A dicing line moves taped 300 mm wafers on square metal frames between mounter, saw and die bonder. It needs an open-fronted cassette for thirteen frames. An operator carries it in one gloved hand and sets it on a machine's elevator, where a gripper draws and returns frames through the front. Frames must not slide out on the way, yet nothing may stand in their path at the machine, and whatever holds them back must stay attached to the cassette. Full cassettes are stacked, so nothing used for carrying may stand above the stacking surface. The operator needs to see from behind which slots are filled, and drips from above must stay off the wafers. Saw water, which is deionised, reaches everything: nothing may rust, shed paint or need grease.

| Need | Target or limit |
|---|---|
| Frame (given) | 328 × 328 × 1.5 mm, corners up to R35; thirteen with wafers weigh 72 N |
| Slots (machine) | 10 mm pitch, each within 0.1; lowest centre 32.5 ± 0.2 mm above the feet |
| Elevator (machine) | Locates on two crosswise bars, 18 × 6 mm, centred 114 and 256 mm from the front, undersides 0.5 mm above the feet; rocking at most 0.2 mm |
| Side play of a frame | 1 to 3 mm |
| Outside size at rest | At most 380 wide, 380 deep, 215 mm high |
| Empty mass | At most 5.5 kg |
| Lifting | 300 N without lasting bend |
| Holding frames | All thirteen with the mouth straight down; stays shut in a flat 100 mm drop |
| Release | One finger, at most 15 N |
| Play between stacked cassettes | At most 2 mm |
| Temperature | 15 to 30 °C, washed at 60 °C |
| Volume and cost | 600 a year; works cost 500 euros, with tooling written off in the first year |

The designer's answer:

**1. Three load cases**

- **Lifting.** At the mass limit a full cassette weighs 5.5 + 7.3 = 12.8 kg, or 126 N. The 300 N target is about 2.4 times that.
- **Mouth down.** All 72 N of frames lie on the retainer.
- **Flat drop of 100 mm.** The retainer must not shake itself open.

One frame weighs only 5.5 N, so slot accuracy shapes the side walls more than strength does.

**2. Two milled side plates**

The slots must hold 0.1 mm over a 120 mm stack.

- *Moulded sides* would need shrinkage repeatable to under 0.1%. A mould at, say, 50,000 euros also adds 83 euros to each of 600 cassettes, a sixth of the cost aim.
- *Extruded sides* suit the constant section, but a profile this wide varies by more than 0.1 mm, so every groove would be milled anyway.
- *Stainless plates* fail on mass. One plate holds about 0.55 dm³: 1.5 kg in aluminium, 4.4 kg in stainless.

I mill both plates from 6063-T6 and cut all grooves from one datum.

**3. Slots that forgive the gripper**

Groove bottoms stand 330 mm apart, giving a 328 mm frame 2 mm of side play. Rib tips stand 313.4 mm apart, so a frame pushed fully to one side still overlaps the far rib by 6.3 mm. Slots are 7 mm high, which leaves 3 mm ribs. Each mouth flares to 9.4 mm, and the rib ends are bevelled to guide a frame sideways.

**4. A top frame that lifts the plates**

A 12 mm thick, 150 mm wide aluminium tray joins the plates above the slots. A 2 mm tongue at each end fits under the plate's top band, so lifting force passes through metal and not through screws in shear. Two M5 screws an end hold the joint shut. Pocketing to a 3 mm floor cuts the tray from 1.57 to about 0.68 kg.

**5. Handles that disappear for stacking**

- *A fixed grip* is too tall. The roof, and a 3 mm floor joining the plates above it, end at 176 mm; 40 mm for gloved fingers and an 8 mm bar make 224 mm, over the 215 limit.
- *Folding loops on the sides* need two hands.

Two U-shaped handles of 8 mm stainless rod therefore lie in the tray, their tops 3 mm below the plates' top edges. They swing up about 115° and meet over the middle, with 73 mm of hand room beneath. Their legs stand 131 mm apart, which leaves 123 mm clear: a broad gloved hand, about 100 mm across, gets all four fingers in. Legs 81 mm apart would leave 73 mm, so such a hand would get three fingers in and could drop a full cassette. The handles are centred 170 mm from the front, within 1 mm of the frames' centre, so the load hangs nearly level.

At 300 N each leg pulls 83 N. The 3 mm spring pin spans a 9 mm channel: 83 × 9 / 4 = 187 N·mm on 2.3 mm³ is 81 MPa. The grip sees 166 × 131 / 4 / 50.3 = 108 MPa, and the tray about 17 MPa at its gaps.

**6. One wire that holds thirteen frames**

- *A loose drop-in rod* gets mislaid.
- *A full-width door* sweeps more than 300 mm in front of the machine.
- *A wire bail left standing straight out* makes the cassette 385 mm wide, over the limit.

So a 3 mm wire bail swings right round the front of the right plate, through 237°, and parks in a groove in its outer face. The groove is 4.1 mm deep and leaves 2.1 mm behind the slots. The plate's front corners are cut away above and below, so the arms can pass.

A spring holds the bail up, with its lower arm in a notch under the plate. Pressing it down 4 mm frees it. Shut, the upright stands 0.5 mm ahead of the frames.

- **Wire.** Mouth down, 72 N × 38.4 mm = 2.8 N·m. On 2.65 mm³ that is about 1,040 MPa in bending. Ordinary 304 would stay bent; spring-hard 301 recovers from about 1,350 MPa.
- **Spring.** 0.5 mm wire, 3.9 mm mean diameter and 8 coils give 70,000 × 0.5⁴ / (8 × 3.9³ × 8) = 1.15 N/mm. Fitted 4.3 mm short of its free length, it pushes with 5.0 N, rising to 9.6 N.
- **Drop.** Leaving the notch takes 3 mm of travel, about 20 mJ. The 14 g bail brings 14 mJ from 100 mm.

**7. Closing the back, roof and base**

- **Rear cover.** 1.5 mm 5052-H32 sheet stops the frames. Bent sheet costs less than a third milled wall. Its flanges sit behind the groove bottoms, so frames cannot catch on them; their upper nuts do stand further in, about 2 mm above the highest frame at rest. A frame returned at mid-slot height reaches 0.4 mm above their lower edge and, with tight corners, could catch: they must move up before release. A 44 × 126 mm window gives a view through: 90 ± 63 mm spans 27 to 153 mm, and the frames' edges lie between 29 and 150.5 mm. A height of 120 mm would show only 0.5 mm of the lowest frame's edge and 1 mm of the highest.
- **Top cover.** 4 mm clear acrylic with 0.6 mm of play a side. Going from 20 to 60 °C it outgrows the aluminium by about 0.6 mm in total, half of the 1.2 mm available; swelling in water comes on top and must be worked out. One corner is cut out for the bail, and the cut-out's inner corner is rounded to R10. With a frame pushed fully right and forward, and the cover left and back, it stays √(127.4² + 99²) − 10 = 151.3 mm from the centre of the 150 mm radius wafer, and the bail swings clear; R2 would bare about 1.9 mm of wafer edge.
- **Bottom bars.** Two aluminium bars take the elevator's section and positions. They butt against pockets in the plates, so their length fixes the slot width at the foot.

**8. How each piece is made at 600 a year**

- **Side plates and top frame:** milled and anodised; inside corners are rounded for the cutter.
- **Bottom bars:** sawn from flat bar, milled to equal length, counterbored and anodised.
- **Rear cover:** laser-cut, bent and anodised; bend radius equals thickness, with reliefs at the corners.
- **Top cover:** laser-cut, with two milled recesses.
- **Handles:** bent, then cross-drilled in a jig so both holes line up.
- **Bail:** wire-formed; the eye is softened, flattened and pierced.
- **Spring:** coiled from stainless wire.
- **Bought, all stainless:** shoulder screw 3 × 16, four spring pins 3 × 22, two grooved pins 5 × 12, four M3 clinch nuts, four M5 and ten M3 screws.

**9. Order of assembly**

1. Lay the handles in the top frame and drive in the four spring pins.
2. Screw on the left plate.
3. Press the clinch nuts into the rear cover and screw it to the left plate.
4. Add the right plate and its screws.
5. Fit the bottom bars from below; check the feet on a surface plate.
6. Press in the stacking pins.
7. Drop in the spring. Raise the bail's stub into its bore with the eye sprung aside, slip the eye over the spring and screw the shoulder screw home.
8. Slide in the top cover from the rear and tighten its two keeper screws lightly with a hex key.
9. Run a gauge frame through every slot.

**10. Check against the brief**

| Target | Verdict |
|---|---|
| Slot pitch and height | 10 and 32.5 mm by design; accuracy to be tested; 15 to 30 °C changes the 120 mm stack by only 0.04 mm |
| Elevator bars | Met: 18 × 6 mm at 114 and 256 mm, 0.5 mm up |
| Rocking | To be tested |
| Side play | Met: 2 mm, between 1 and 3 mm |
| Outside size | Met: 342.4 × 340 × 192.5 mm over the stacking pins, within 380 × 380 × 215 mm |
| Empty mass | Met: 4.8 kg of at most 5.5 kg |
| Lifting 300 N | Met by calculation: 108 MPa at most, in the grips; 304 stays bent only from about 205 MPa |
| One gloved hand | Met: 123 mm between the legs, for a broad gloved hand of about 100 mm |
| Holding, mouth down | Bending alone stays below the wire's limit; twist comes on top, so the combined stress is to be worked out and tested |
| Staying shut in a drop | 20 against 14 mJ; to be tested |
| Release | 9.6 N from the spring alone; with friction, to be tested |
| Path clear when open | Met at the mouth: the bail lies inside the plate's outer face, kept on by its shoulder screw. Not yet met at the back: the rear cover's upper nuts must move up |
| Handles below the stacking surface | Met: by 3 mm |
| Play in a stack | Met: 1 mm sideways, 0.5 mm front to back; 2 mm allowed |
| View from behind | Met: the window reaches 2 mm below the lowest frame's edge and 2.5 mm above the highest |
| Drips | Met by calculation: even at its corner cut-out, the cover reaches 1.3 mm past the wafer's edge |
| Water and 60 °C wash | Cover has room to grow with heat, not yet shown for swelling; no carbon steel, paint or grease; to be tested |
| Cost | Not costed; served by bent sheet, stock bar, bought fasteners and no moulds. Quotes for 600 a year, with tooling, must be held against 500 euros before release |

Still open:

- The bail is springy. Mouth down it may give about 14 mm at the top slot, an estimate still to be tested. A 4 mm wire would be stiffer, but would have only 0.1 mm to spare in the depth of its 4.1 mm groove. If a frame gets out, wire and groove must both grow.
- Alcohol crazes the acrylic and must be kept off it. If the buyer, still to be asked, cleans with alcohol, the cover needs another plastic.
- A fall can bend a plate, so slot heights need checking afterwards; whether the buyer can gauge them is another question to put.

design.py (build123d, millimetres) builds the pieces and their assembly, and ends with product, the parts list, where each made piece names the folder of its shop programs. Its other words: bodies: what moves as one, the first standing still; joins: how the copies of a body hold; joints: a tree, each at 0 in the pose drawn; after: joints that move first; holds_by: the pair that keeps a setting, or hand, or load; flexible: thin and springy; stops: copies that meet at the end of a range; springs: their two ends; order: each copy with the way it comes from, and how far; show: about six seconds of the product at work; carries: the load of its use; yearly: how many are made in a year; spec: the ratings, loads, sizes and flows of such a product; turn: leaves its place by turning.

FILE: design.py
"""Cassette for thirteen 12-inch wafer frames. The front is y = 0; an inset counts from a side plate's outer face."""
from math import acos, asin, cos, degrees, radians, sin, tan

from build123d import *


FRAME_W, FRAME_T, FRAME_PLAY, FRAME_GAP = 328, 1.5, 2, 0.5
LOAD = 72  # newtons: thirteen frames with wafers

# Side plates
WIDTH, DEPTH, HEIGHT = 342.4, 340, 187
PLATE_T, BAND_T, WEB_T = 14.5, 10.5, (WIDTH - FRAME_W - FRAME_PLAY) / 2  # over the ribs, at top and foot, behind the slots
HALF, SPAN = WIDTH / 2, WIDTH - 2 * BAND_T
FOOT_H, FOOT_INSET, RIBS_Z = 13, 2.5, 16
SLOTS, PITCH, FIRST_SLOT, SLOT_W = 13, 10, 32.5, 7
RIB_R, LEAD_ANGLE, FLARE, FLARE_L = 1, 30, 1.2, 5
LEDGE_Z, GROOVE_W, GROOVE_INSET = 163, 10, 3.5  # the top cover's groove
SEAT_Y, SEAT_Z, SEAT_R, SEAT_INSET = 312, RIBS_Z, 5.5, 4.3  # sinks the rear cover's flange behind the slot bottoms
EDGE_INSET = 6.5  # line of the holes in the top edge
STACK_Y, STACK_D, STACK_L, STACK_PROUD = 185, 5, 12, 5.5
STACK_HOLE = STACK_L - STACK_PROUD + 0.5
FOOT_NOTCH_Y, FOOT_NOTCH_W, FOOT_NOTCH_H = (STACK_Y, 320), 5.5, 12
POCKET_INSET, POCKET_R, POCKET_PLAY = 3.5, 2.1, 2  # pockets in the foot

# Socket screws, set with low-outgassing locker. By thread: head diameter and height, key, clearance hole, counterbore diameter and depth
SCREWS = {3: (5.5, 3, 2.5, 3.4, 6, 3.2), 5: (8.5, 5, 4, 5.5, 9.5, 5.5)}
SUNK = {d: sizes[-1] for d, sizes in SCREWS.items()}
LOW_HEAD, LOW_SUNK = (5.5, 2, 2), 2.1  # DIN 7984 M3

# Bottom bars
BAR_Y, BAR_W, BAR_T, BAR_Z, BAR_CHAMFER = (STACK_Y - 71, STACK_Y + 71), 18, 6, 0.5, 1.3
BAR_L = 2 * (HALF - POCKET_INSET)
BAR_SCREW_INSET, BAR_THREAD, BAR_DRILL = 7.5, 9, 11  # screwed from below

# Top frame and handles
TRAY_Y, TRAY_Z, TRAY_W, TRAY_T, TRAY_FLOOR = DEPTH / 2, LEDGE_Z + GROOVE_W, 150, 12, 3
TONGUE, REBATE_L, REBATE_DEPTH = 2, TRAY_W + 6, 2.3  # each plate hangs level on a tongue of the frame
WELL_W, CHANNEL_W, GAP_FROM, GAP_TO = 88, 9, 117, 145  # middle well, channels for the legs, gaps for the grips
TRAY_SCREW_PITCH, TRAY_SCREW_Z = 106, TRAY_Z + TRAY_T / 2
ROD_D, HANDLE_W, HANDLE_L, HANDLE_R, HANDLE_TAIL, ROD_CHAMFER = 8, 131, 91, 12, 5, 0.5  # four gloved fingers fit between the legs
PIVOT_X, PIVOT_H = 42.5, TRAY_FLOOR + ROD_D / 2
PIN_D, PIN_BORE, PIN_L, HANDLE_HOLE = 3, 1.8, 22, 3.4
PIN_HOLE = (TRAY_W - WELL_W) / 2  # right into the well, so that the pins drain and can be driven out
DRAIN_L, DRAIN_R = 18, 3.5  # the handles' tails swing through these drains

# Covers
COVER_T, COVER_FRONT, COVER_REAR, COVER_PLAY = 4, 3, 336, 0.6  # play a side: acrylic grows in a warm wash
COVER_HALF = HALF - GROOVE_INSET - COVER_PLAY
CUTOUT_X, CUTOUT_Y, CUTOUT_R, COVER_CHAMFER, COVER_R = 119, 80, 10, 7, 2  # the cut-out's round inner corner keeps the wafers covered
KEEPER_Y = {-1: 21, 1: 88}  # left and right
KEEPER_L, KEEPER_SUNK, RECESS_W, RECESS_H = 16, 6, 5, 1  # finger-tight, their tips clamp the cover in two recesses
REAR_Y, REAR_Z, REAR_H, SHEET_T, BEND_R = 336, 90, 144, 1.5, 1.5
REAR_PLAY = 0.3  # for the scatter of two bends; the flanges give this much to their screws
REAR_W = WIDTH - 2 * SEAT_INSET - REAR_PLAY
FLANGE_L, LIP_L, LIP_W, RELIEF_W, RELIEF_L = 22, 10, 304, 1.5, 4
WINDOW_W, WINDOW_H, WINDOW_R = 44, 126, 4
REAR_SCREW_Y, REAR_SCREW_PITCH, CLINCH_HOLE = 321, 132, 4.2  # the nuts lie over the highest frame and under the lowest

# Retainer, on the nose of the right plate; the bail's angles count from +y, outward round the nose
NOSE_L, NOSE_Z, PARK_W, PARK_DEPTH, PARK_INSET = 76, FOOT_H, 7.5, 4.1, 2.4
POST_INSET, POST_Y = 3.5, 28
WIRE_D, WIRE_R, ARM_L, TRAVEL = 3, 4.5, 45, 4
ARM_Z = NOSE_Z + WIRE_D / 2
BAIL_H = LEDGE_Z + TRAVEL - NOSE_Z
EYE_T, EYE_W, EYE_L, EYE_END, EYE_HOLE = 0.4 * WIRE_D, 1.96 * WIRE_D, 6.5, 3, 3.2
STUB_L, STUB_BORE, STUB_HOLE, MOUTH_H = 12, 3.15, 15, 2.5  # lower pivot, with room for the wire's bend
DETENT_W, DETENT_H = 3.1, 6  # notches under the nose hold the lower arm, open and shut
SHUT_Y = REAR_Y - SHEET_T - FRAME_W - FRAME_GAP - WIRE_D / 2  # the shut upright stands just ahead of the frames
PARK = degrees(asin((POST_INSET - PARK_INSET) / ARM_L))
SHUT = 360 - degrees(acos((SHUT_Y - POST_Y) / ARM_L))
SPRING_D, SPRING_WIRE, SPRING_COILS, SPRING_L, SPRING_FREE, SPRING_BORE = 4.4, 0.5, 8, 11, 15.3, 5
SPRING_Z = ARM_Z + BAIL_H - EYE_T / 2 - SPRING_L  # floor of the spring's bore
POST_D, POST_PLAY, POST_L, POST_HEAD = 3, 0.02, 16, (5, 1.2, 1.5)  # a low-head shoulder screw
POST_M, POST_TIP, POST_THREAD, POST_DRILL = 2, 4, 5, 6.5  # its thread and the tapped hole
POST_Z = SPRING_Z + SPRING_L + EYE_T - POST_L  # the shoulder seats here, which sets the bail's travel


def arm_way(angle):
    """The way of the bail's arms at this angle, as inset and y."""
    return Vector(-sin(radians(angle)), cos(radians(angle)))


def screw_seat(d, depth, sunk=None, tapped=False):
    """Counterbored hole for a socket screw, at the current locations."""
    clear, bore = SCREWS[d][3:5]
    CounterBoreHole((d if tapped else clear) / 2, bore / 2, sunk or SUNK[d], depth)


def side_plate(keeper_y):
    """What both plates share: the outer face is x = 0 and the ribs point to +x."""
    levels = [FIRST_SLOT + i * PITCH for i in range(SLOTS)]
    with BuildPart() as plate:
        with BuildSketch(Plane.XZ) as section:
            Polygon((FOOT_INSET, 0), (BAND_T, 0), (BAND_T, RIBS_Z), (PLATE_T, RIBS_Z), (PLATE_T, LEDGE_Z),
                    (BAND_T, LEDGE_Z), (BAND_T, HEIGHT), (0, HEIGHT), (0, FOOT_H), (FOOT_INSET, FOOT_H), align=None)
            with Locations((GROOVE_INSET, LEDGE_Z)):
                Rectangle(PLATE_T, GROOVE_W, align=Align.MIN, mode=Mode.SUBTRACT)
            with Locations([(WEB_T, z) for z in levels]):
                Rectangle(PLATE_T, SLOT_W, align=(Align.MIN, Align.CENTER), mode=Mode.SUBTRACT)
            fillet(section.vertices().group_by(Axis.X)[-1].sort_by(Axis.Y)[1:-1], RIB_R)
        extrude(amount=-DEPTH)
        with BuildSketch():  # lead-in on the ribs
            Polygon((BAND_T, 0), (PLATE_T, 0), (PLATE_T, (PLATE_T - BAND_T) / tan(radians(LEAD_ANGLE))), align=None)
        extrude(amount=HEIGHT, mode=Mode.SUBTRACT)
        with BuildSketch(Plane.YZ.offset(WEB_T)):  # the slots' mouths flare up and down
            with Locations([(0, z) for z in levels]):
                Polygon((0, -SLOT_W / 2 - FLARE), (FLARE_L, -SLOT_W / 2), (FLARE_L, SLOT_W / 2), (0, SLOT_W / 2 + FLARE), align=None)
        extrude(amount=PLATE_T, mode=Mode.SUBTRACT)
        with Locations((BAND_T, SEAT_Y, 0)):  # the ribs end before the rear cover
            Box(PLATE_T, DEPTH, HEIGHT, align=Align.MIN, mode=Mode.SUBTRACT)
        with BuildSketch(Plane.YZ.offset(SEAT_INSET)) as seat:
            with Locations((SEAT_Y, SEAT_Z)):
                Rectangle(DEPTH - SEAT_Y, LEDGE_Z - SEAT_Z, align=Align.MIN)
            fillet(seat.vertices().sort_by_distance((0, 0))[0], SEAT_R)
        extrude(amount=PLATE_T, mode=Mode.SUBTRACT)
        with BuildSketch(Plane.YZ.offset(POCKET_INSET)):  # pockets for the bars, notches for stacking and locating pins
            with Locations([(y, 0) for y in BAR_Y]):
                RectangleRounded(BAR_W + POCKET_PLAY, 2 * (BAR_Z + BAR_T), POCKET_R)
            with Locations([(y, 0) for y in FOOT_NOTCH_Y]):
                SlotOverall(2 * FOOT_NOTCH_H, FOOT_NOTCH_W, rotation=90)
        extrude(amount=PLATE_T, mode=Mode.SUBTRACT)
        with BuildSketch(Plane.YZ.offset(BAND_T - REBATE_DEPTH)):  # rebate for the top frame's tongue
            with Locations((TRAY_Y, TRAY_Z + TONGUE)):
                RectangleRounded(REBATE_L, GROOVE_W, POCKET_R, align=(Align.CENTER, Align.MAX))
        extrude(amount=REBATE_DEPTH, mode=Mode.SUBTRACT)
        with Locations(Location((0, TRAY_Y, TRAY_SCREW_Z), (0, -90, 0))), GridLocations(0, TRAY_SCREW_PITCH, 1, 2):
            screw_seat(5, PLATE_T)
        with Locations(Location((0, REAR_SCREW_Y, REAR_Z), (0, -90, 0))), GridLocations(REAR_SCREW_PITCH, 0, 2, 1):
            screw_seat(3, PLATE_T, LOW_SUNK)
        with Locations((EDGE_INSET, keeper_y, HEIGHT)):
            screw_seat(3, HEIGHT - LEDGE_Z - GROOVE_W, KEEPER_SUNK, tapped=True)
        with Locations((EDGE_INSET, STACK_Y, HEIGHT)):
            Hole(STACK_D / 2, STACK_HOLE)
        with Locations([Location((BAR_SCREW_INSET, y, BAR_Z + BAR_T), (180, 0, 0)) for y in BAR_Y]):
            CounterBoreHole(2.5 / 2, 3 / 2, BAR_THREAD, BAR_DRILL)  # M3
    return plate.part


def make_left_plate():
    return side_plate(KEEPER_Y[-1])


def make_right_plate():
    with BuildPart() as plate:
        add(side_plate(KEEPER_Y[1]))
        with Locations((0, 0, LEDGE_Z), (0, 0, NOSE_Z - HEIGHT)):  # the bail's arms pass over and under the nose
            Box(PLATE_T, NOSE_L, HEIGHT, align=Align.MIN, mode=Mode.SUBTRACT)
        with Locations((0, NOSE_L - PARK_W, 0)):  # the open bail parks in this groove
            Box(PARK_DEPTH, PARK_W, HEIGHT, align=Align.MIN, mode=Mode.SUBTRACT)
        with BuildSketch(Plane((POST_INSET, POST_Y, NOSE_Z))):  # detents
            for angle in (PARK, SHUT):
                SlotCenterPoint(arm_way(angle) * ARM_L / 2, (0, 0), DETENT_W)
        extrude(amount=DETENT_H, mode=Mode.SUBTRACT)
        with Locations(Location((POST_INSET, POST_Y, NOSE_Z), (180, 0, 0))):
            CounterBoreHole(STUB_BORE / 2, SPRING_BORE / 2, MOUTH_H, STUB_HOLE)
        with Locations((POST_INSET, POST_Y, LEDGE_Z)):
            CounterBoreHole(POST_D / 2, SPRING_BORE / 2, LEDGE_Z - SPRING_Z, LEDGE_Z - POST_Z)
        with Locations((POST_INSET, POST_Y, POST_Z)):
            CounterBoreHole(1.6 / 2, POST_M / 2, POST_THREAD, POST_DRILL)  # M2
        mirror(about=Plane.YZ, mode=Mode.REPLACE)
    return plate.part


def make_top_frame():
    with BuildPart() as tray:
        with BuildSketch():
            Rectangle(SPAN, TRAY_W)
        extrude(amount=TRAY_T)
        with BuildSketch():  # tongues
            Rectangle(SPAN + 2 * TONGUE, TRAY_W)
        extrude(amount=TONGUE)
        with BuildSketch(Plane.XY.offset(TRAY_FLOOR)):
            Rectangle(SPAN, WELL_W)
            with GridLocations(0, HANDLE_W, 1, 2):
                Rectangle(SPAN, CHANNEL_W)
            with GridLocations(GAP_FROM + GAP_TO, 0, 2, 1):
                Rectangle(GAP_TO - GAP_FROM, HANDLE_W)
        extrude(amount=TRAY_T, mode=Mode.SUBTRACT)
        with BuildSketch():
            with GridLocations(2 * PIVOT_X, HANDLE_W, 2, 2):
                RectangleRounded(DRAIN_L, CHANNEL_W, DRAIN_R)
        extrude(amount=TRAY_FLOOR, mode=Mode.SUBTRACT)
        for side in (-1, 1):
            with Locations(Location((0, side * TRAY_W / 2, PIVOT_H), (-side * 90, 0, 0))), GridLocations(2 * PIVOT_X, 0, 2, 1):
                Hole(PIN_D / 2, PIN_HOLE)
            with Locations(Location((side * SPAN / 2, 0, TRAY_T / 2), (0, side * 90, 0))), GridLocations(0, TRAY_SCREW_PITCH, 1, 2):
                Hole(5 / 2, SPAN / 2 - GAP_TO)  # M5, through the boss
    return tray.part


def make_bottom_bar():
    """Its underside is z = 0."""
    with BuildPart() as bar:
        Box(BAR_L, BAR_W, BAR_T, align=(Align.CENTER, Align.CENTER, Align.MIN))
        chamfer(bar.edges().filter_by(Axis.X), BAR_CHAMFER)
        with Locations(Rot(180, 0, 0)), GridLocations(2 * (HALF - BAR_SCREW_INSET), 0, 2, 1):
            screw_seat(3, BAR_T)
    return bar.part


def channel(width, leg):
    """Section of the rear cover's sheet with both edges bent up."""
    with BuildSketch() as section:
        with Locations((0, leg)):
            RectangleRounded(width, 2 * leg, BEND_R + SHEET_T)
            RectangleRounded(width - 2 * SHEET_T, 2 * (leg - SHEET_T), BEND_R, mode=Mode.SUBTRACT)
            Rectangle(width, leg, align=(Align.CENTER, Align.MIN), mode=Mode.SUBTRACT)
    return section.sketch


def make_rear_cover():
    """It lies on its back, flanges up."""
    with BuildPart() as cover:
        with BuildSketch(Plane.XZ):
            add(channel(REAR_W, FLANGE_L))
        extrude(amount=REAR_H / 2, both=True)
        with BuildSketch():  # room for the lips, with bend reliefs
            with GridLocations(0, REAR_H, 1, 2):
                Rectangle(LIP_W, 2 * RELIEF_L)
            with GridLocations(LIP_W + RELIEF_W, REAR_H, 2, 2):
                SlotOverall(2 * RELIEF_L, RELIEF_W, rotation=90)
        extrude(amount=SHEET_T, mode=Mode.SUBTRACT)
        with BuildSketch(Plane.YZ):  # stiffening lips
            add(channel(REAR_H, LIP_L))
        extrude(amount=LIP_W / 2, both=True)
        with BuildSketch():
            RectangleRounded(WINDOW_W, WINDOW_H, WINDOW_R)
        extrude(amount=SHEET_T, mode=Mode.SUBTRACT)
        with Locations(Location((0, 0, REAR_Y - REAR_SCREW_Y), (0, 90, 0))), GridLocations(0, REAR_SCREW_PITCH, 1, 2):
            Hole(CLINCH_HOLE / 2, REAR_W)
    return cover.part


def make_top_cover():
    with BuildPart() as cover:
        with BuildSketch() as outline:
            Polygon((-COVER_HALF, COVER_FRONT), (CUTOUT_X, COVER_FRONT), (CUTOUT_X, CUTOUT_Y), (COVER_HALF, CUTOUT_Y),
                    (COVER_HALF, COVER_REAR), (-COVER_HALF, COVER_REAR), align=None)
            inner = (CUTOUT_X, CUTOUT_Y)
            fillet(outline.vertices().sort_by(Axis.Y)[2:].sort_by_distance(inner)[1:], COVER_R)
            fillet(outline.vertices().sort_by_distance(inner)[0], CUTOUT_R)
            chamfer(outline.vertices().group_by(Axis.Y)[0], COVER_CHAMFER)
        extrude(amount=COVER_T)
        with BuildSketch(Plane.XY.offset(COVER_T)):  # recesses for the keeper screws
            for side, y in KEEPER_Y.items():
                SlotCenterPoint((side * HALF, y), (side * (HALF - EDGE_INSET), y), RECESS_W)
        extrude(amount=-RECESS_H, mode=Mode.SUBTRACT)
    return cover.part


def make_handle():
    """It turns about the y axis; the grip lies toward +x."""
    y = HANDLE_W / 2
    with BuildPart() as handle:
        with BuildLine():
            FilletPolyline((-HANDLE_TAIL, -y), (HANDLE_L, -y), (HANDLE_L, y), (-HANDLE_TAIL, y), radius=HANDLE_R)
        with BuildSketch(Plane((-HANDLE_TAIL, -y, 0), z_dir=(1, 0, 0))):
            Circle(ROD_D / 2)
        sweep()
        chamfer(handle.edges().group_by(Axis.X)[0], ROD_CHAMFER)
        with Locations(Plane.XZ):
            Hole(HANDLE_HOLE / 2, HANDLE_W)
    return handle.part


def make_bail():
    """It turns about the z axis; the lower arm runs along +y at z = 0."""
    neck = EYE_L - EYE_END + 1.2 * WIRE_D  # where the flattened eye is round again
    with BuildPart() as bail:
        with BuildLine(Plane.YZ):
            FilletPolyline((0, STUB_L), (0, 0), (ARM_L, 0), (ARM_L, BAIL_H), (neck, BAIL_H), radius=WIRE_R)
        with BuildSketch(Plane.XY.offset(STUB_L)):
            Circle(WIRE_D / 2)
        sweep()
        along_arm = Plane((0, 0, BAIL_H), x_dir=(1, 0, 0), z_dir=(0, 1, 0))
        with BuildSketch(along_arm.offset(neck)):
            Circle(WIRE_D / 2)
        with BuildSketch(along_arm.offset(EYE_L - EYE_END)) as flat:
            Rectangle(EYE_W, EYE_T)
        loft()
        extrude(flat.sketch, amount=-EYE_L)
        with Locations((0, 0, BAIL_H)):
            Hole(EYE_HOLE / 2, EYE_T)
    return bail.part


def sleeve(outside, inside, length):
    with BuildPart() as tube:
        with BuildSketch():
            Circle(outside / 2)
            Circle(inside / 2, mode=Mode.SUBTRACT)
        extrude(amount=length)
    return tube.part


def make_spring():
    return sleeve(SPRING_D, SPRING_D - 2 * SPRING_WIRE, SPRING_L)


def make_handle_pin():
    return sleeve(PIN_D, PIN_BORE, PIN_L)  # as fitted, without its slit


def make_stacking_pin():
    with BuildPart() as pin:  # without the three grooves that grip its drilled hole
        Cylinder(STACK_D / 2, STACK_L, align=(Align.CENTER, Align.CENTER, Align.MIN))
        chamfer(pin.edges().filter_by(GeomType.CIRCLE), STACK_D / 10)
    return pin.part


def make_clinch_nut():
    with BuildPart() as nut:
        with BuildSketch():
            Circle(6.3 / 2)
        extrude(amount=1.5)
        with BuildSketch():
            Circle(CLINCH_HOLE / 2)
        extrude(amount=-0.9)
        Hole(3 / 2)
    return nut.part


def make_screw(d, length, head=None):
    head_d, head_h, key = head or SCREWS[d][:3]
    with BuildPart() as screw:
        with BuildSketch():
            Circle(head_d / 2)
        extrude(amount=head_h)
        with BuildSketch():
            Circle(d / 2)
        extrude(amount=-length)
        rims = screw.edges().filter_by(GeomType.CIRCLE).sort_by(Axis.Z)
        chamfer([rims[0], rims[-1]], d / 10)
        with BuildSketch(Plane.XY.offset(head_h)):
            RegularPolygon(key / 2, 6, major_radius=False)
        extrude(amount=-0.55 * head_h, mode=Mode.SUBTRACT)
    return screw.part


def make_post():
    with BuildPart() as post:
        add(make_screw(POST_M, POST_L + POST_TIP, POST_HEAD))
        with BuildSketch():  # shoulder
            Circle((POST_D - POST_PLAY) / 2)
        extrude(amount=-POST_L)
    return post.part


SIDES = (-1, 1)
PAIRS = [(side, end) for side in SIDES for end in SIDES]
POST_X, PIVOT_Z = HALF - POST_INSET, TRAY_Z + PIVOT_H

if __name__ == "__main__":
    bar, handle, handle_pin = make_bottom_bar(), make_handle(), make_handle_pin()
    stacking_pin, clinch_nut = make_stacking_pin(), make_clinch_nut()
    frame_screw, rear_screw, bar_screw, keeper = make_screw(5, 16), make_screw(3, 6, LOW_HEAD), make_screw(3, 10), make_screw(3, KEEPER_L)
    frame_holes = [Location((s * HALF, TRAY_Y + e * TRAY_SCREW_PITCH / 2, TRAY_SCREW_Z), (0, s * 90, 0)) for s, e in PAIRS]
    rear_holes = [Location((s * HALF, REAR_SCREW_Y, REAR_Z + e * REAR_SCREW_PITCH / 2), (0, s * 90, 0)) for s, e in PAIRS]
    bar_holes = [Location((s * (HALF - BAR_SCREW_INSET), y, BAR_Z), (180, 0, 0)) for y in BAR_Y for s in SIDES]
    assembly = Compound(children=[
        Location((-HALF, 0, 0)) * make_left_plate(),  # Left plate-1
        Location((HALF, 0, 0)) * make_right_plate(),  # Right plate-1
        Location((0, TRAY_Y, TRAY_Z)) * make_top_frame(),  # Top frame-1
        *[Location((0, y, BAR_Z)) * bar for y in BAR_Y],  # Bottom bar
        Location((0, REAR_Y, REAR_Z), (90, 0, 0)) * make_rear_cover(),  # Rear cover-1
        Location((0, 0, LEDGE_Z)) * make_top_cover(),  # Top cover-1
        Location((-PIVOT_X, TRAY_Y, PIVOT_Z), (0, 0, 180)) * handle,  # Handle-1
        Location((PIVOT_X, TRAY_Y, PIVOT_Z)) * handle,  # Handle-2
        *[Location((s * PIVOT_X, TRAY_Y + e * TRAY_W / 2, PIVOT_Z), (e * 90, 0, 0)) * handle_pin for s, e in PAIRS],  # Handle pin
        Location((POST_X, POST_Y, ARM_Z), (0, 0, -PARK)) * make_bail(),  # Bail-1
        Location((POST_X, POST_Y, SPRING_Z)) * make_spring(),  # Spring-1
        Location((POST_X, POST_Y, POST_Z + POST_L)) * make_post(),  # Post-1
        *[Location((s * (HALF - EDGE_INSET), STACK_Y, HEIGHT + STACK_PROUD - STACK_L)) * stacking_pin for s in SIDES],  # Stacking pin
        *[hole * Pos(Z=-SUNK[5]) * frame_screw for hole in frame_holes],  # Frame screw
        *[hole * Pos(Z=-LOW_SUNK) * rear_screw for hole in rear_holes],  # Rear screw
        *[hole * Location((0, 0, REAR_W / 2 - SHEET_T - HALF), (180, 0, 0)) * clinch_nut for hole in rear_holes],  # Clinch nut
        *[hole * Pos(Z=-SUNK[3]) * bar_screw for hole in bar_holes],  # Bar screw
        *[Location((s * (HALF - EDGE_INSET), KEEPER_Y[s], LEDGE_Z + COVER_T - RECESS_H + KEEPER_L)) * keeper for s in SIDES],  # Keeper screw
    ])


def copies(name, *numbers):
    return [f"{name}-{n}" for n in numbers]


BLACK, STEEL = "black anodised", "stainless steel"
A2 = {"material": "stainless steel 304", "finish": STEEL}
FLIP = 180 - degrees(asin((TRAY_T - TRAY_FLOOR) / HANDLE_L))  # swung right over, a grip lies on the ribs
CARRY = 90 + degrees(asin((PIVOT_X - ROD_D / 2) / HANDLE_L))  # the grips meet
SWING = int(360 - PARK - degrees(asin((PLATE_T + WIRE_D / 2 - POST_INSET) / ARM_L)))  # in an empty cassette, the bail meets the ribs

product = {
    "name": "12-inch wafer frame cassette, 13 slots",
    "yearly": 600,
    "pieces": {
        "Left plate": {"folder": "left_plate", "material": "aluminium 6063-T6", "finish": BLACK},
        "Right plate": {"folder": "right_plate", "material": "aluminium 6063-T6", "finish": BLACK},
        "Top frame": {"folder": "top_frame", "material": "aluminium 6063-T6", "finish": BLACK},
        "Bottom bar": {"folder": "bottom_bar", "material": "aluminium 6063-T6", "finish": BLACK},
        "Rear cover": {"folder": "rear_cover", "material": "aluminium 5052-H32", "finish": BLACK},
        "Top cover": {"folder": "top_cover", "material": "acrylic", "finish": "clear"},
        "Handle": {"folder": "handle", **A2},
        "Bail": {"folder": "bail", "flexible": True, "material": "stainless spring steel 301", "finish": STEEL},
        "Spring": {"folder": "spring", **A2},  # spring-temper wire
        "Post": {"bought": "low-head socket shoulder screw 3 x 16, M2, stainless", **A2,
                 "threads": [{"male": True, "d": POST_M, "pitch": 0.4, "from": [0, 0, -POST_L], "to": [0, 0, -POST_L - POST_TIP]}]},
        "Handle pin": {"bought": "ISO 8752 spring pin 3 x 22, stainless", **A2},
        "Stacking pin": {"bought": "ISO 8741 grooved pin 5 x 12, stainless", **A2},
        "Frame screw": {"bought": "ISO4762 M5x16", **A2},
        "Rear screw": {"bought": "DIN 7984 low-head socket screw M3x6", **A2,
                       "threads": [{"male": True, "d": 3, "pitch": 0.5, "from": [0, 0, 0], "to": [0, 0, -6]}]},
        "Bar screw": {"bought": "ISO4762 M3x10", **A2},
        "Keeper screw": {"bought": "ISO4762 M3x16", **A2},
        "Clinch nut": {"bought": "CLINCH M3", **A2},
    },
    "bodies": {"rack": ["Left plate-1"], "left handle": ["Handle-1"], "right handle": ["Handle-2"], "bail": ["Bail-1"]},
    "joins": [
        *[[pin, "Top frame-1", "press"] for pin in copies("Handle pin", 1, 2, 3, 4)],
        *[[nut, "Rear cover-1", "press"] for nut in copies("Clinch nut", 1, 2, 3, 4)],
        ["Stacking pin-1", "Left plate-1", "press"],
        ["Stacking pin-2", "Right plate-1", "press"],
    ],
    "joints": [
        {"name": "left handle", "type": "hinge", "on": "rack", "moves": "left handle",
         "at": [-PIVOT_X, TRAY_Y, PIVOT_Z], "axis": [0, 1, 0], "range": [0, FLIP], "holds_by": "hand"},
        {"name": "right handle", "type": "hinge", "on": "rack", "moves": "right handle",
         "at": [PIVOT_X, TRAY_Y, PIVOT_Z], "axis": [0, -1, 0], "range": [0, FLIP], "holds_by": "hand"},
        {"name": "retainer", "type": "turn-slide", "on": "rack", "moves": "bail",
         "at": [POST_X, POST_Y, LEDGE_Z], "axis": [0, 0, -1], "range": {"slide": [0, TRAVEL], "turn": [0, SWING]},
         "after": {"retainer.slide": TRAVEL}, "holds_by": ["Bail-1", "Right plate-1"]},
    ],
    "stops": [
        {"joint": "left handle", "at": 0, "between": ["Handle-1", "Top frame-1"]},
        {"joint": "right handle", "at": 0, "between": ["Handle-2", "Top frame-1"]},
        {"joint": "left handle", "at": FLIP, "between": ["Handle-1", "Top frame-1"]},
        {"joint": "right handle", "at": FLIP, "between": ["Handle-2", "Top frame-1"]},
        {"joint": "retainer.slide", "at": 0, "between": ["Bail-1", "Post-1"]},
        {"joint": "retainer.slide", "at": TRAVEL, "between": ["Bail-1", "Right plate-1"]},
        *[{"joint": "retainer.turn", "at": end, "between": ["Bail-1", "Right plate-1"]} for end in (0, SWING)],
    ],
    "springs": [{"copy": "Spring-1", "from": ["rack", [POST_X, POST_Y, SPRING_Z]], "to": ["bail", [POST_X, POST_Y, SPRING_Z + SPRING_L]]}],
    "order": [
        {"put": ["Top frame-1"]},
        {"put": copies("Handle", 1, 2), "from": [0, 0, 1], "travel": 20},
        {"put": copies("Handle pin", 1, 3), "from": [0, -1, 0], "travel": 30},
        {"put": copies("Handle pin", 2, 4), "from": [0, 1, 0], "travel": 30},
        {"put": ["Left plate-1"], "from": [-1, 0, 0], "travel": 20},
        {"put": copies("Frame screw", 1, 2), "from": [-1, 0, 0], "travel": 30},
        {"group": "back", "steps": [
            {"put": ["Rear cover-1"]},
            {"put": copies("Clinch nut", 1, 2), "from": [1, 0, 0], "travel": 10},
            {"put": copies("Clinch nut", 3, 4), "from": [-1, 0, 0], "travel": 10}]},
        {"put": ["@back"], "from": [1, 0, 0], "travel": 20},
        {"put": copies("Rear screw", 1, 2), "from": [-1, 0, 0], "travel": 20},
        {"put": ["Right plate-1"], "from": [1, 0, 0], "travel": 20},
        {"put": copies("Frame screw", 3, 4), "from": [1, 0, 0], "travel": 30},
        {"put": copies("Rear screw", 3, 4), "from": [1, 0, 0], "travel": 20},
        {"put": copies("Bottom bar", 1, 2), "from": [0, 0, -1], "travel": 20},
        {"put": copies("Bar screw", 1, 2, 3, 4), "from": [0, 0, -1], "travel": 20},
        {"put": copies("Stacking pin", 1, 2), "from": [0, 0, 1], "travel": 20},
        {"put": ["Spring-1"], "from": [0, 0, 1], "travel": 40},
        # The stub rises into its bore with the eye sprung aside, outside the nose; the eye then slips over the pressed spring
        {"put": ["Bail-1"], "turn": {"at": [POST_X, POST_Y, NOSE_Z + DETENT_H], "axis": [0, 1, 0], "angle": 3}, "path": [[0, 0, -15], [20, 0, 0]]},
        {"put": ["Post-1"], "from": [0, 0, 1], "travel": 45},
        {"put": ["Top cover-1"], "from": [0, 1, 0], "travel": DEPTH},
        {"put": copies("Keeper screw", 1, 2), "from": [0, 0, 1], "travel": 35},
    ],
    "show": [
        {"move": {"retainer.slide": TRAVEL}, "seconds": 0.6},
        {"move": {"retainer.turn": SHUT - PARK}, "seconds": 2.4},
        {"move": {"retainer.slide": 0}, "seconds": 0.6},
        {"move": {"left handle": CARRY, "right handle": CARRY}, "seconds": 2.4},
    ],
    "carries": [{"on": ["Left plate-1", "Right plate-1"], "newtons": LOAD}],
    "spec": {
        "size": [WIDTH, DEPTH, HEIGHT + STACK_PROUD], "grams": 4770, "wafer": 300, "range_c": [15, 60],
        "frame": f"the maker's square frame, {FRAME_W} x {FRAME_W} x {FRAME_T} (estimated); the 380 ring does not fit",
        "mates": [["Left plate-1", "frame slots 300", [0, 0, FIRST_SLOT], [0, -1, 0]]],
        "work": [{"drive": "retainer.slide", "by": "finger", "out": "retainer.slide", "travel": TRAVEL}],
        "loads": [
            *[{"on": handle, "newtons": 150, "way": [0, 0, 1]} for handle in copies("Handle", 1, 2)],
            {"joint": "retainer.turn", "newton_metres": LOAD * ARM_L * arm_way(SHUT).X / 1000},  # mouth down, a full load lies on the shut bail
        ],
    },
}
